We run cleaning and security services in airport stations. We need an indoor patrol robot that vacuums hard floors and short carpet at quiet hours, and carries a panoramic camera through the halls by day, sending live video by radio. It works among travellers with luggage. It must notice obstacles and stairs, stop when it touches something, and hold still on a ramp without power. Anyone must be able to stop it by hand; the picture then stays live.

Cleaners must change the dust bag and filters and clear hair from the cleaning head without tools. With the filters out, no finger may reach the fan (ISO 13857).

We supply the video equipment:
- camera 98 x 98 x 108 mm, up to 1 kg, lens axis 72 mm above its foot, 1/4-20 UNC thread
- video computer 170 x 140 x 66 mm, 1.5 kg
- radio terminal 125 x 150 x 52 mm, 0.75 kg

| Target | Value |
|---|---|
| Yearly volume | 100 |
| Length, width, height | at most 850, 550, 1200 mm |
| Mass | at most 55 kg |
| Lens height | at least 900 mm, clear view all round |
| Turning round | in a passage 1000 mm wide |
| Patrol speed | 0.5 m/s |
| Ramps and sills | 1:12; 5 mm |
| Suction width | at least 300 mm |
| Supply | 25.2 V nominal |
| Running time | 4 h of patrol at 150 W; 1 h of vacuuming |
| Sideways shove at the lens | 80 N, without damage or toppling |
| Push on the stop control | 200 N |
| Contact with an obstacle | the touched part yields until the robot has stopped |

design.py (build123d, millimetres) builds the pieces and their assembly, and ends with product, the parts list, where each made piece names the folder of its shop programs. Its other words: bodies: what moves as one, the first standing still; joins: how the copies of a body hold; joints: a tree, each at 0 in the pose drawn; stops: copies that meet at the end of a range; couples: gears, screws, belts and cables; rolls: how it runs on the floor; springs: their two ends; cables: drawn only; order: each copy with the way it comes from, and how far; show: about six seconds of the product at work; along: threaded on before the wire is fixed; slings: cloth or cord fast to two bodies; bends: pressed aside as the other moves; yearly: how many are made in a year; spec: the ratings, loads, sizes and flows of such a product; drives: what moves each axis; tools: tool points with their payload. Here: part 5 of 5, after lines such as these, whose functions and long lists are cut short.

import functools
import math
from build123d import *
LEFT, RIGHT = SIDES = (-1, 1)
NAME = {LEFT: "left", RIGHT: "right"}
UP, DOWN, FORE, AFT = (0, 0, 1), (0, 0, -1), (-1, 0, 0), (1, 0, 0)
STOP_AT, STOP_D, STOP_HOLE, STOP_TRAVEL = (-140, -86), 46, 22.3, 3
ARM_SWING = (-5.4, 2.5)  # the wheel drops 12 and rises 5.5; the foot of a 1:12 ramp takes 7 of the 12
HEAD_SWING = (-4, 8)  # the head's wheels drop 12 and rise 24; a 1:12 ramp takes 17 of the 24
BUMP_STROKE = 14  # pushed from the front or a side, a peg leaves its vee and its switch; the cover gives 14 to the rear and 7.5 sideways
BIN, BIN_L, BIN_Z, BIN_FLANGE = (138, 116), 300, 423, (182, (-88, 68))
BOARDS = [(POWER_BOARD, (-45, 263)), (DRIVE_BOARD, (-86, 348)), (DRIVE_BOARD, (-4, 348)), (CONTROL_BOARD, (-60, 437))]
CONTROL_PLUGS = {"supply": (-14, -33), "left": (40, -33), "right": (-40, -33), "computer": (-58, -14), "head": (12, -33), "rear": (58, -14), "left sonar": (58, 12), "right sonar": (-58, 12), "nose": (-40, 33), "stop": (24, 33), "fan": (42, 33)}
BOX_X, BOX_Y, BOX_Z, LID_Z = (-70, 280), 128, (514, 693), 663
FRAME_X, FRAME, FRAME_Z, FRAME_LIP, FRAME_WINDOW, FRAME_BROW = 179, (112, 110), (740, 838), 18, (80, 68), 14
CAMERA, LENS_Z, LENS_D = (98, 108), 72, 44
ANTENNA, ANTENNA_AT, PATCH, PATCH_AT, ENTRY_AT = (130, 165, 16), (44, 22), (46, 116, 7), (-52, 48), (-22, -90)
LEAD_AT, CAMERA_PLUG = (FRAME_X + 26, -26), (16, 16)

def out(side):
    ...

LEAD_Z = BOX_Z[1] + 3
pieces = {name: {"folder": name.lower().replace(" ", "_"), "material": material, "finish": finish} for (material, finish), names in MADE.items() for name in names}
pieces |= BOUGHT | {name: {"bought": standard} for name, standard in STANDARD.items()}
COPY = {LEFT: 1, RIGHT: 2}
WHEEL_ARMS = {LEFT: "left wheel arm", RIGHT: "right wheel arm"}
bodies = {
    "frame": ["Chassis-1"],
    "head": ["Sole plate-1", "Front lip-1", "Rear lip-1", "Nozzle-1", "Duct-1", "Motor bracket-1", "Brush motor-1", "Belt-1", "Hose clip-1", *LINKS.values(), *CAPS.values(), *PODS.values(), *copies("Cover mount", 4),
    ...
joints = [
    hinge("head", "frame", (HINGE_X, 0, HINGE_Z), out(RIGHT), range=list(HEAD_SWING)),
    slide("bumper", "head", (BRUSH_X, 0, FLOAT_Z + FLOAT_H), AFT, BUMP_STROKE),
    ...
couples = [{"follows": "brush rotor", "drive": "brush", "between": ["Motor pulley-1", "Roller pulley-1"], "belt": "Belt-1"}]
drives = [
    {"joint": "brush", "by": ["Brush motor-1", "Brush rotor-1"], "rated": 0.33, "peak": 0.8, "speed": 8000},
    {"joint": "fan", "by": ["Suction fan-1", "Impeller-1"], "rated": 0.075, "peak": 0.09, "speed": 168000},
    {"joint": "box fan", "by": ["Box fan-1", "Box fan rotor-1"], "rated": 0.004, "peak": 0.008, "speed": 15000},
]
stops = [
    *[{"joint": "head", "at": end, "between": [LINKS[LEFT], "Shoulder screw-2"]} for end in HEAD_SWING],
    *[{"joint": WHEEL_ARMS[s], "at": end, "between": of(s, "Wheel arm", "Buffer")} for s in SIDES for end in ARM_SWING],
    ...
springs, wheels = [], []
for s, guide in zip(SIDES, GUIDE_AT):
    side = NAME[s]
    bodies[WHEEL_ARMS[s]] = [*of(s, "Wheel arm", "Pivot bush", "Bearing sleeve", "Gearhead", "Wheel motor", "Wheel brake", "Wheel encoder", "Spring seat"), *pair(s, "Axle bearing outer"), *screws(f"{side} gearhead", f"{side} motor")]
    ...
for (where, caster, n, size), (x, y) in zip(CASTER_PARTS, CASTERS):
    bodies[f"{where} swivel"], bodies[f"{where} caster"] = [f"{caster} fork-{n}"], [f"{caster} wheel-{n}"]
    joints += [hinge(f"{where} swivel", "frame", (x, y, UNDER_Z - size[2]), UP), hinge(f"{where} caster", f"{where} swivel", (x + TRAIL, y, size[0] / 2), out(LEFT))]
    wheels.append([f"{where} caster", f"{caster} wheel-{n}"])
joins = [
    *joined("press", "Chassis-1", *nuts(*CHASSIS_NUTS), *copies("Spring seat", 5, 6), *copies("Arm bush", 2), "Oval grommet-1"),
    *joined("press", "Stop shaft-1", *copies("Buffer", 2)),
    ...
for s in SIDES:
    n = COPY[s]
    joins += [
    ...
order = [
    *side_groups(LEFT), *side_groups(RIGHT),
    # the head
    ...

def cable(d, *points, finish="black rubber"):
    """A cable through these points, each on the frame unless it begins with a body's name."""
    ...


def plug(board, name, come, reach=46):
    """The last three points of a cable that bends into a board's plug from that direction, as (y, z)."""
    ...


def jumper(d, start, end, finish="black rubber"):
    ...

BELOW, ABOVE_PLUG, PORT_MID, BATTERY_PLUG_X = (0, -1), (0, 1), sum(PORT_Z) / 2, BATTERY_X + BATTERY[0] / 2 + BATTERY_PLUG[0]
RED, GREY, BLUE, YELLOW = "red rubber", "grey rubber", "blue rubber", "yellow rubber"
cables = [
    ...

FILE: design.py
    *[jumper(3, plug(COPY[s], "command", BELOW, 44)[1:], [(-90, (BOARDS[COPY[s]][1][0] + BOARDS[3][1][0] - CONTROL_PLUGS[NAME[s]][0]) / 2, 390), *plug(3, NAME[s], BELOW, 44)[1:]], GREY) for s in SIDES],
    jumper(4, plug(0, "control", ABOVE_PLUG), plug(3, "supply", BELOW), GREY),
    # in the box and on its lid
    cable(4, (198, -20, 625), (220, -20, 627), (238, -23, 633), (BOX_X[1] - 26, -26, 636)),
    cable(4, (172, 50, 625), (172, 78, 622), (165, 96, 590), (155, 84, 560), (150, 70, 556), finish=RED),
    cable(4, (165, 20, 640), (163, 20, 660), (145, 20, 680), (126, 20, 674), (122, 20, 662), finish=RED),
    cable(4, (90, 75, 635), (90, 90, 632), (90, 102, 595), (90, 86, 560), (90, 70, 556), finish=BLUE),
    cable(3, (45, 22, 662), (45, 22, 676), (*ANTENNA_AT, BOX_Z[1] + 2)),
    cable(3, (45, 48, 662), (40, 48, 673), (-40, 48, 677), (-50, 48, 684), (*PATCH_AT, BOX_Z[1] + 2)),
    cable(4, (30, -70, 540), (24, -84, 545), (0, -92, 600), (ENTRY_AT[0] - 2, ENTRY_AT[1], 650), (ENTRY_AT[0] - 2, ENTRY_AT[1], BOX_Z[1] - 4)),
    cable(3, (172, -20, 640), (169, -21, 656), (152, -29, 669), (60, -70, 674), (-8, -88, 675), (ENTRY_AT[0] + 4, ENTRY_AT[1], 680), (ENTRY_AT[0] + 2, ENTRY_AT[1], BOX_Z[1] - 4)),
    cable(5, (ENTRY_AT[0] + 12, ENTRY_AT[1] - 3, 699), (20, -90, LEAD_Z), (70, -84, LEAD_Z), (120, -92, LEAD_Z), (160, -80, LEAD_Z), (180, -60, LEAD_Z + 1), (195, -42, 703), (203, -30, 730), (LEAD_AT[0] + 3, LEAD_AT[1], 800), (LEAD_AT[0] + 3, LEAD_AT[1], FRAME_Z[1] - CAMERA_PLUG[1])),
    cable(4, (ENTRY_AT[0] + 12, ENTRY_AT[1] + 3, 699), (20, -84, LEAD_Z), (70, -77, LEAD_Z), (116, -84, 698), (150, -76, 720), (176, -56, 716), (194, -30, 708), (198, -22, 735), (LEAD_AT[0] - 3, LEAD_AT[1], 800), (LEAD_AT[0] - 3, LEAD_AT[1], FRAME_Z[1] - CAMERA_PLUG[1])),
]

product = {
    "name": "Indoor patrol robot",
    "yearly": 100,
    "pieces": pieces,
    "bodies": bodies,
    "joins": joins,
    "joints": joints,
    "stops": stops,
    "couples": couples,
    "springs": springs,
    "bends": [["Ribbon switch-1", "Rear bumper-1"]],
    "slings": [["Hose-1", "frame", "head"]],  # the hose flexes between them, and the slots in the links end the travel
    "drives": drives,
    "tools": [{"on": "Camera frame-1", "at": [FRAME_X, 0, FRAME_Z[1]], "payload_kg": 1}],
    "rolls": {"along": list(FORE), "wheels": wheels},
    "cables": cables,
    "order": order,
    "show": [
        {"move": {"roll": 500, "brush": 1440, "fan": 2880, "box fan": 1440}, "seconds": 2, "steady": True},
        {"move": {"head": HEAD_SWING[1], WHEEL_ARMS[LEFT]: ARM_SWING[1], "brush": 2160, "fan": 4320}, "seconds": 0.8},
        {"move": {"head": 0, WHEEL_ARMS[LEFT]: 0, WHEEL_ARMS[RIGHT]: ARM_SWING[1], "roll": 700, "brush": 2880, "fan": 5760}, "seconds": 1},
        {"move": {"bumper": BUMP_STROKE, WHEEL_ARMS[RIGHT]: 0}, "seconds": 0.2},
        {"move": {"bumper": 0, "roll": 0, "brush": 4320, "fan": 8640, "box fan": 4320}, "seconds": 1.6},
        {"move": {"stop button": STOP_TRAVEL}, "seconds": 0.3},
        {"move": {"drawer": 0.6 * BIN_L}, "seconds": 0.8},
    ],
    "spec": {
        "grams": 45000,
        "size": [770, 480, 946],
        "volts": 25.2,
        "watts": 150,  # this and run_hours hold on patrol, with brush and fan off; vacuuming takes 480 W, for 1.3 hours
        "run_hours": 4,
        "mates": [["Camera-1", "1/4-20"]],
        "loads": [
            {"on": "Camera-1", "newtons": 80, "way": list(out(RIGHT)), "at": [FRAME_X, 0, FRAME_Z[1] + LENS_Z]},  # a shove at the camera's height; from about 67 N the whole robot begins to tip
            {"on": "Stop button-1", "newtons": 200, "way": list(DOWN)},
            {"joint": "left wheel", "newton_metres": 8},
        ],
    },
}
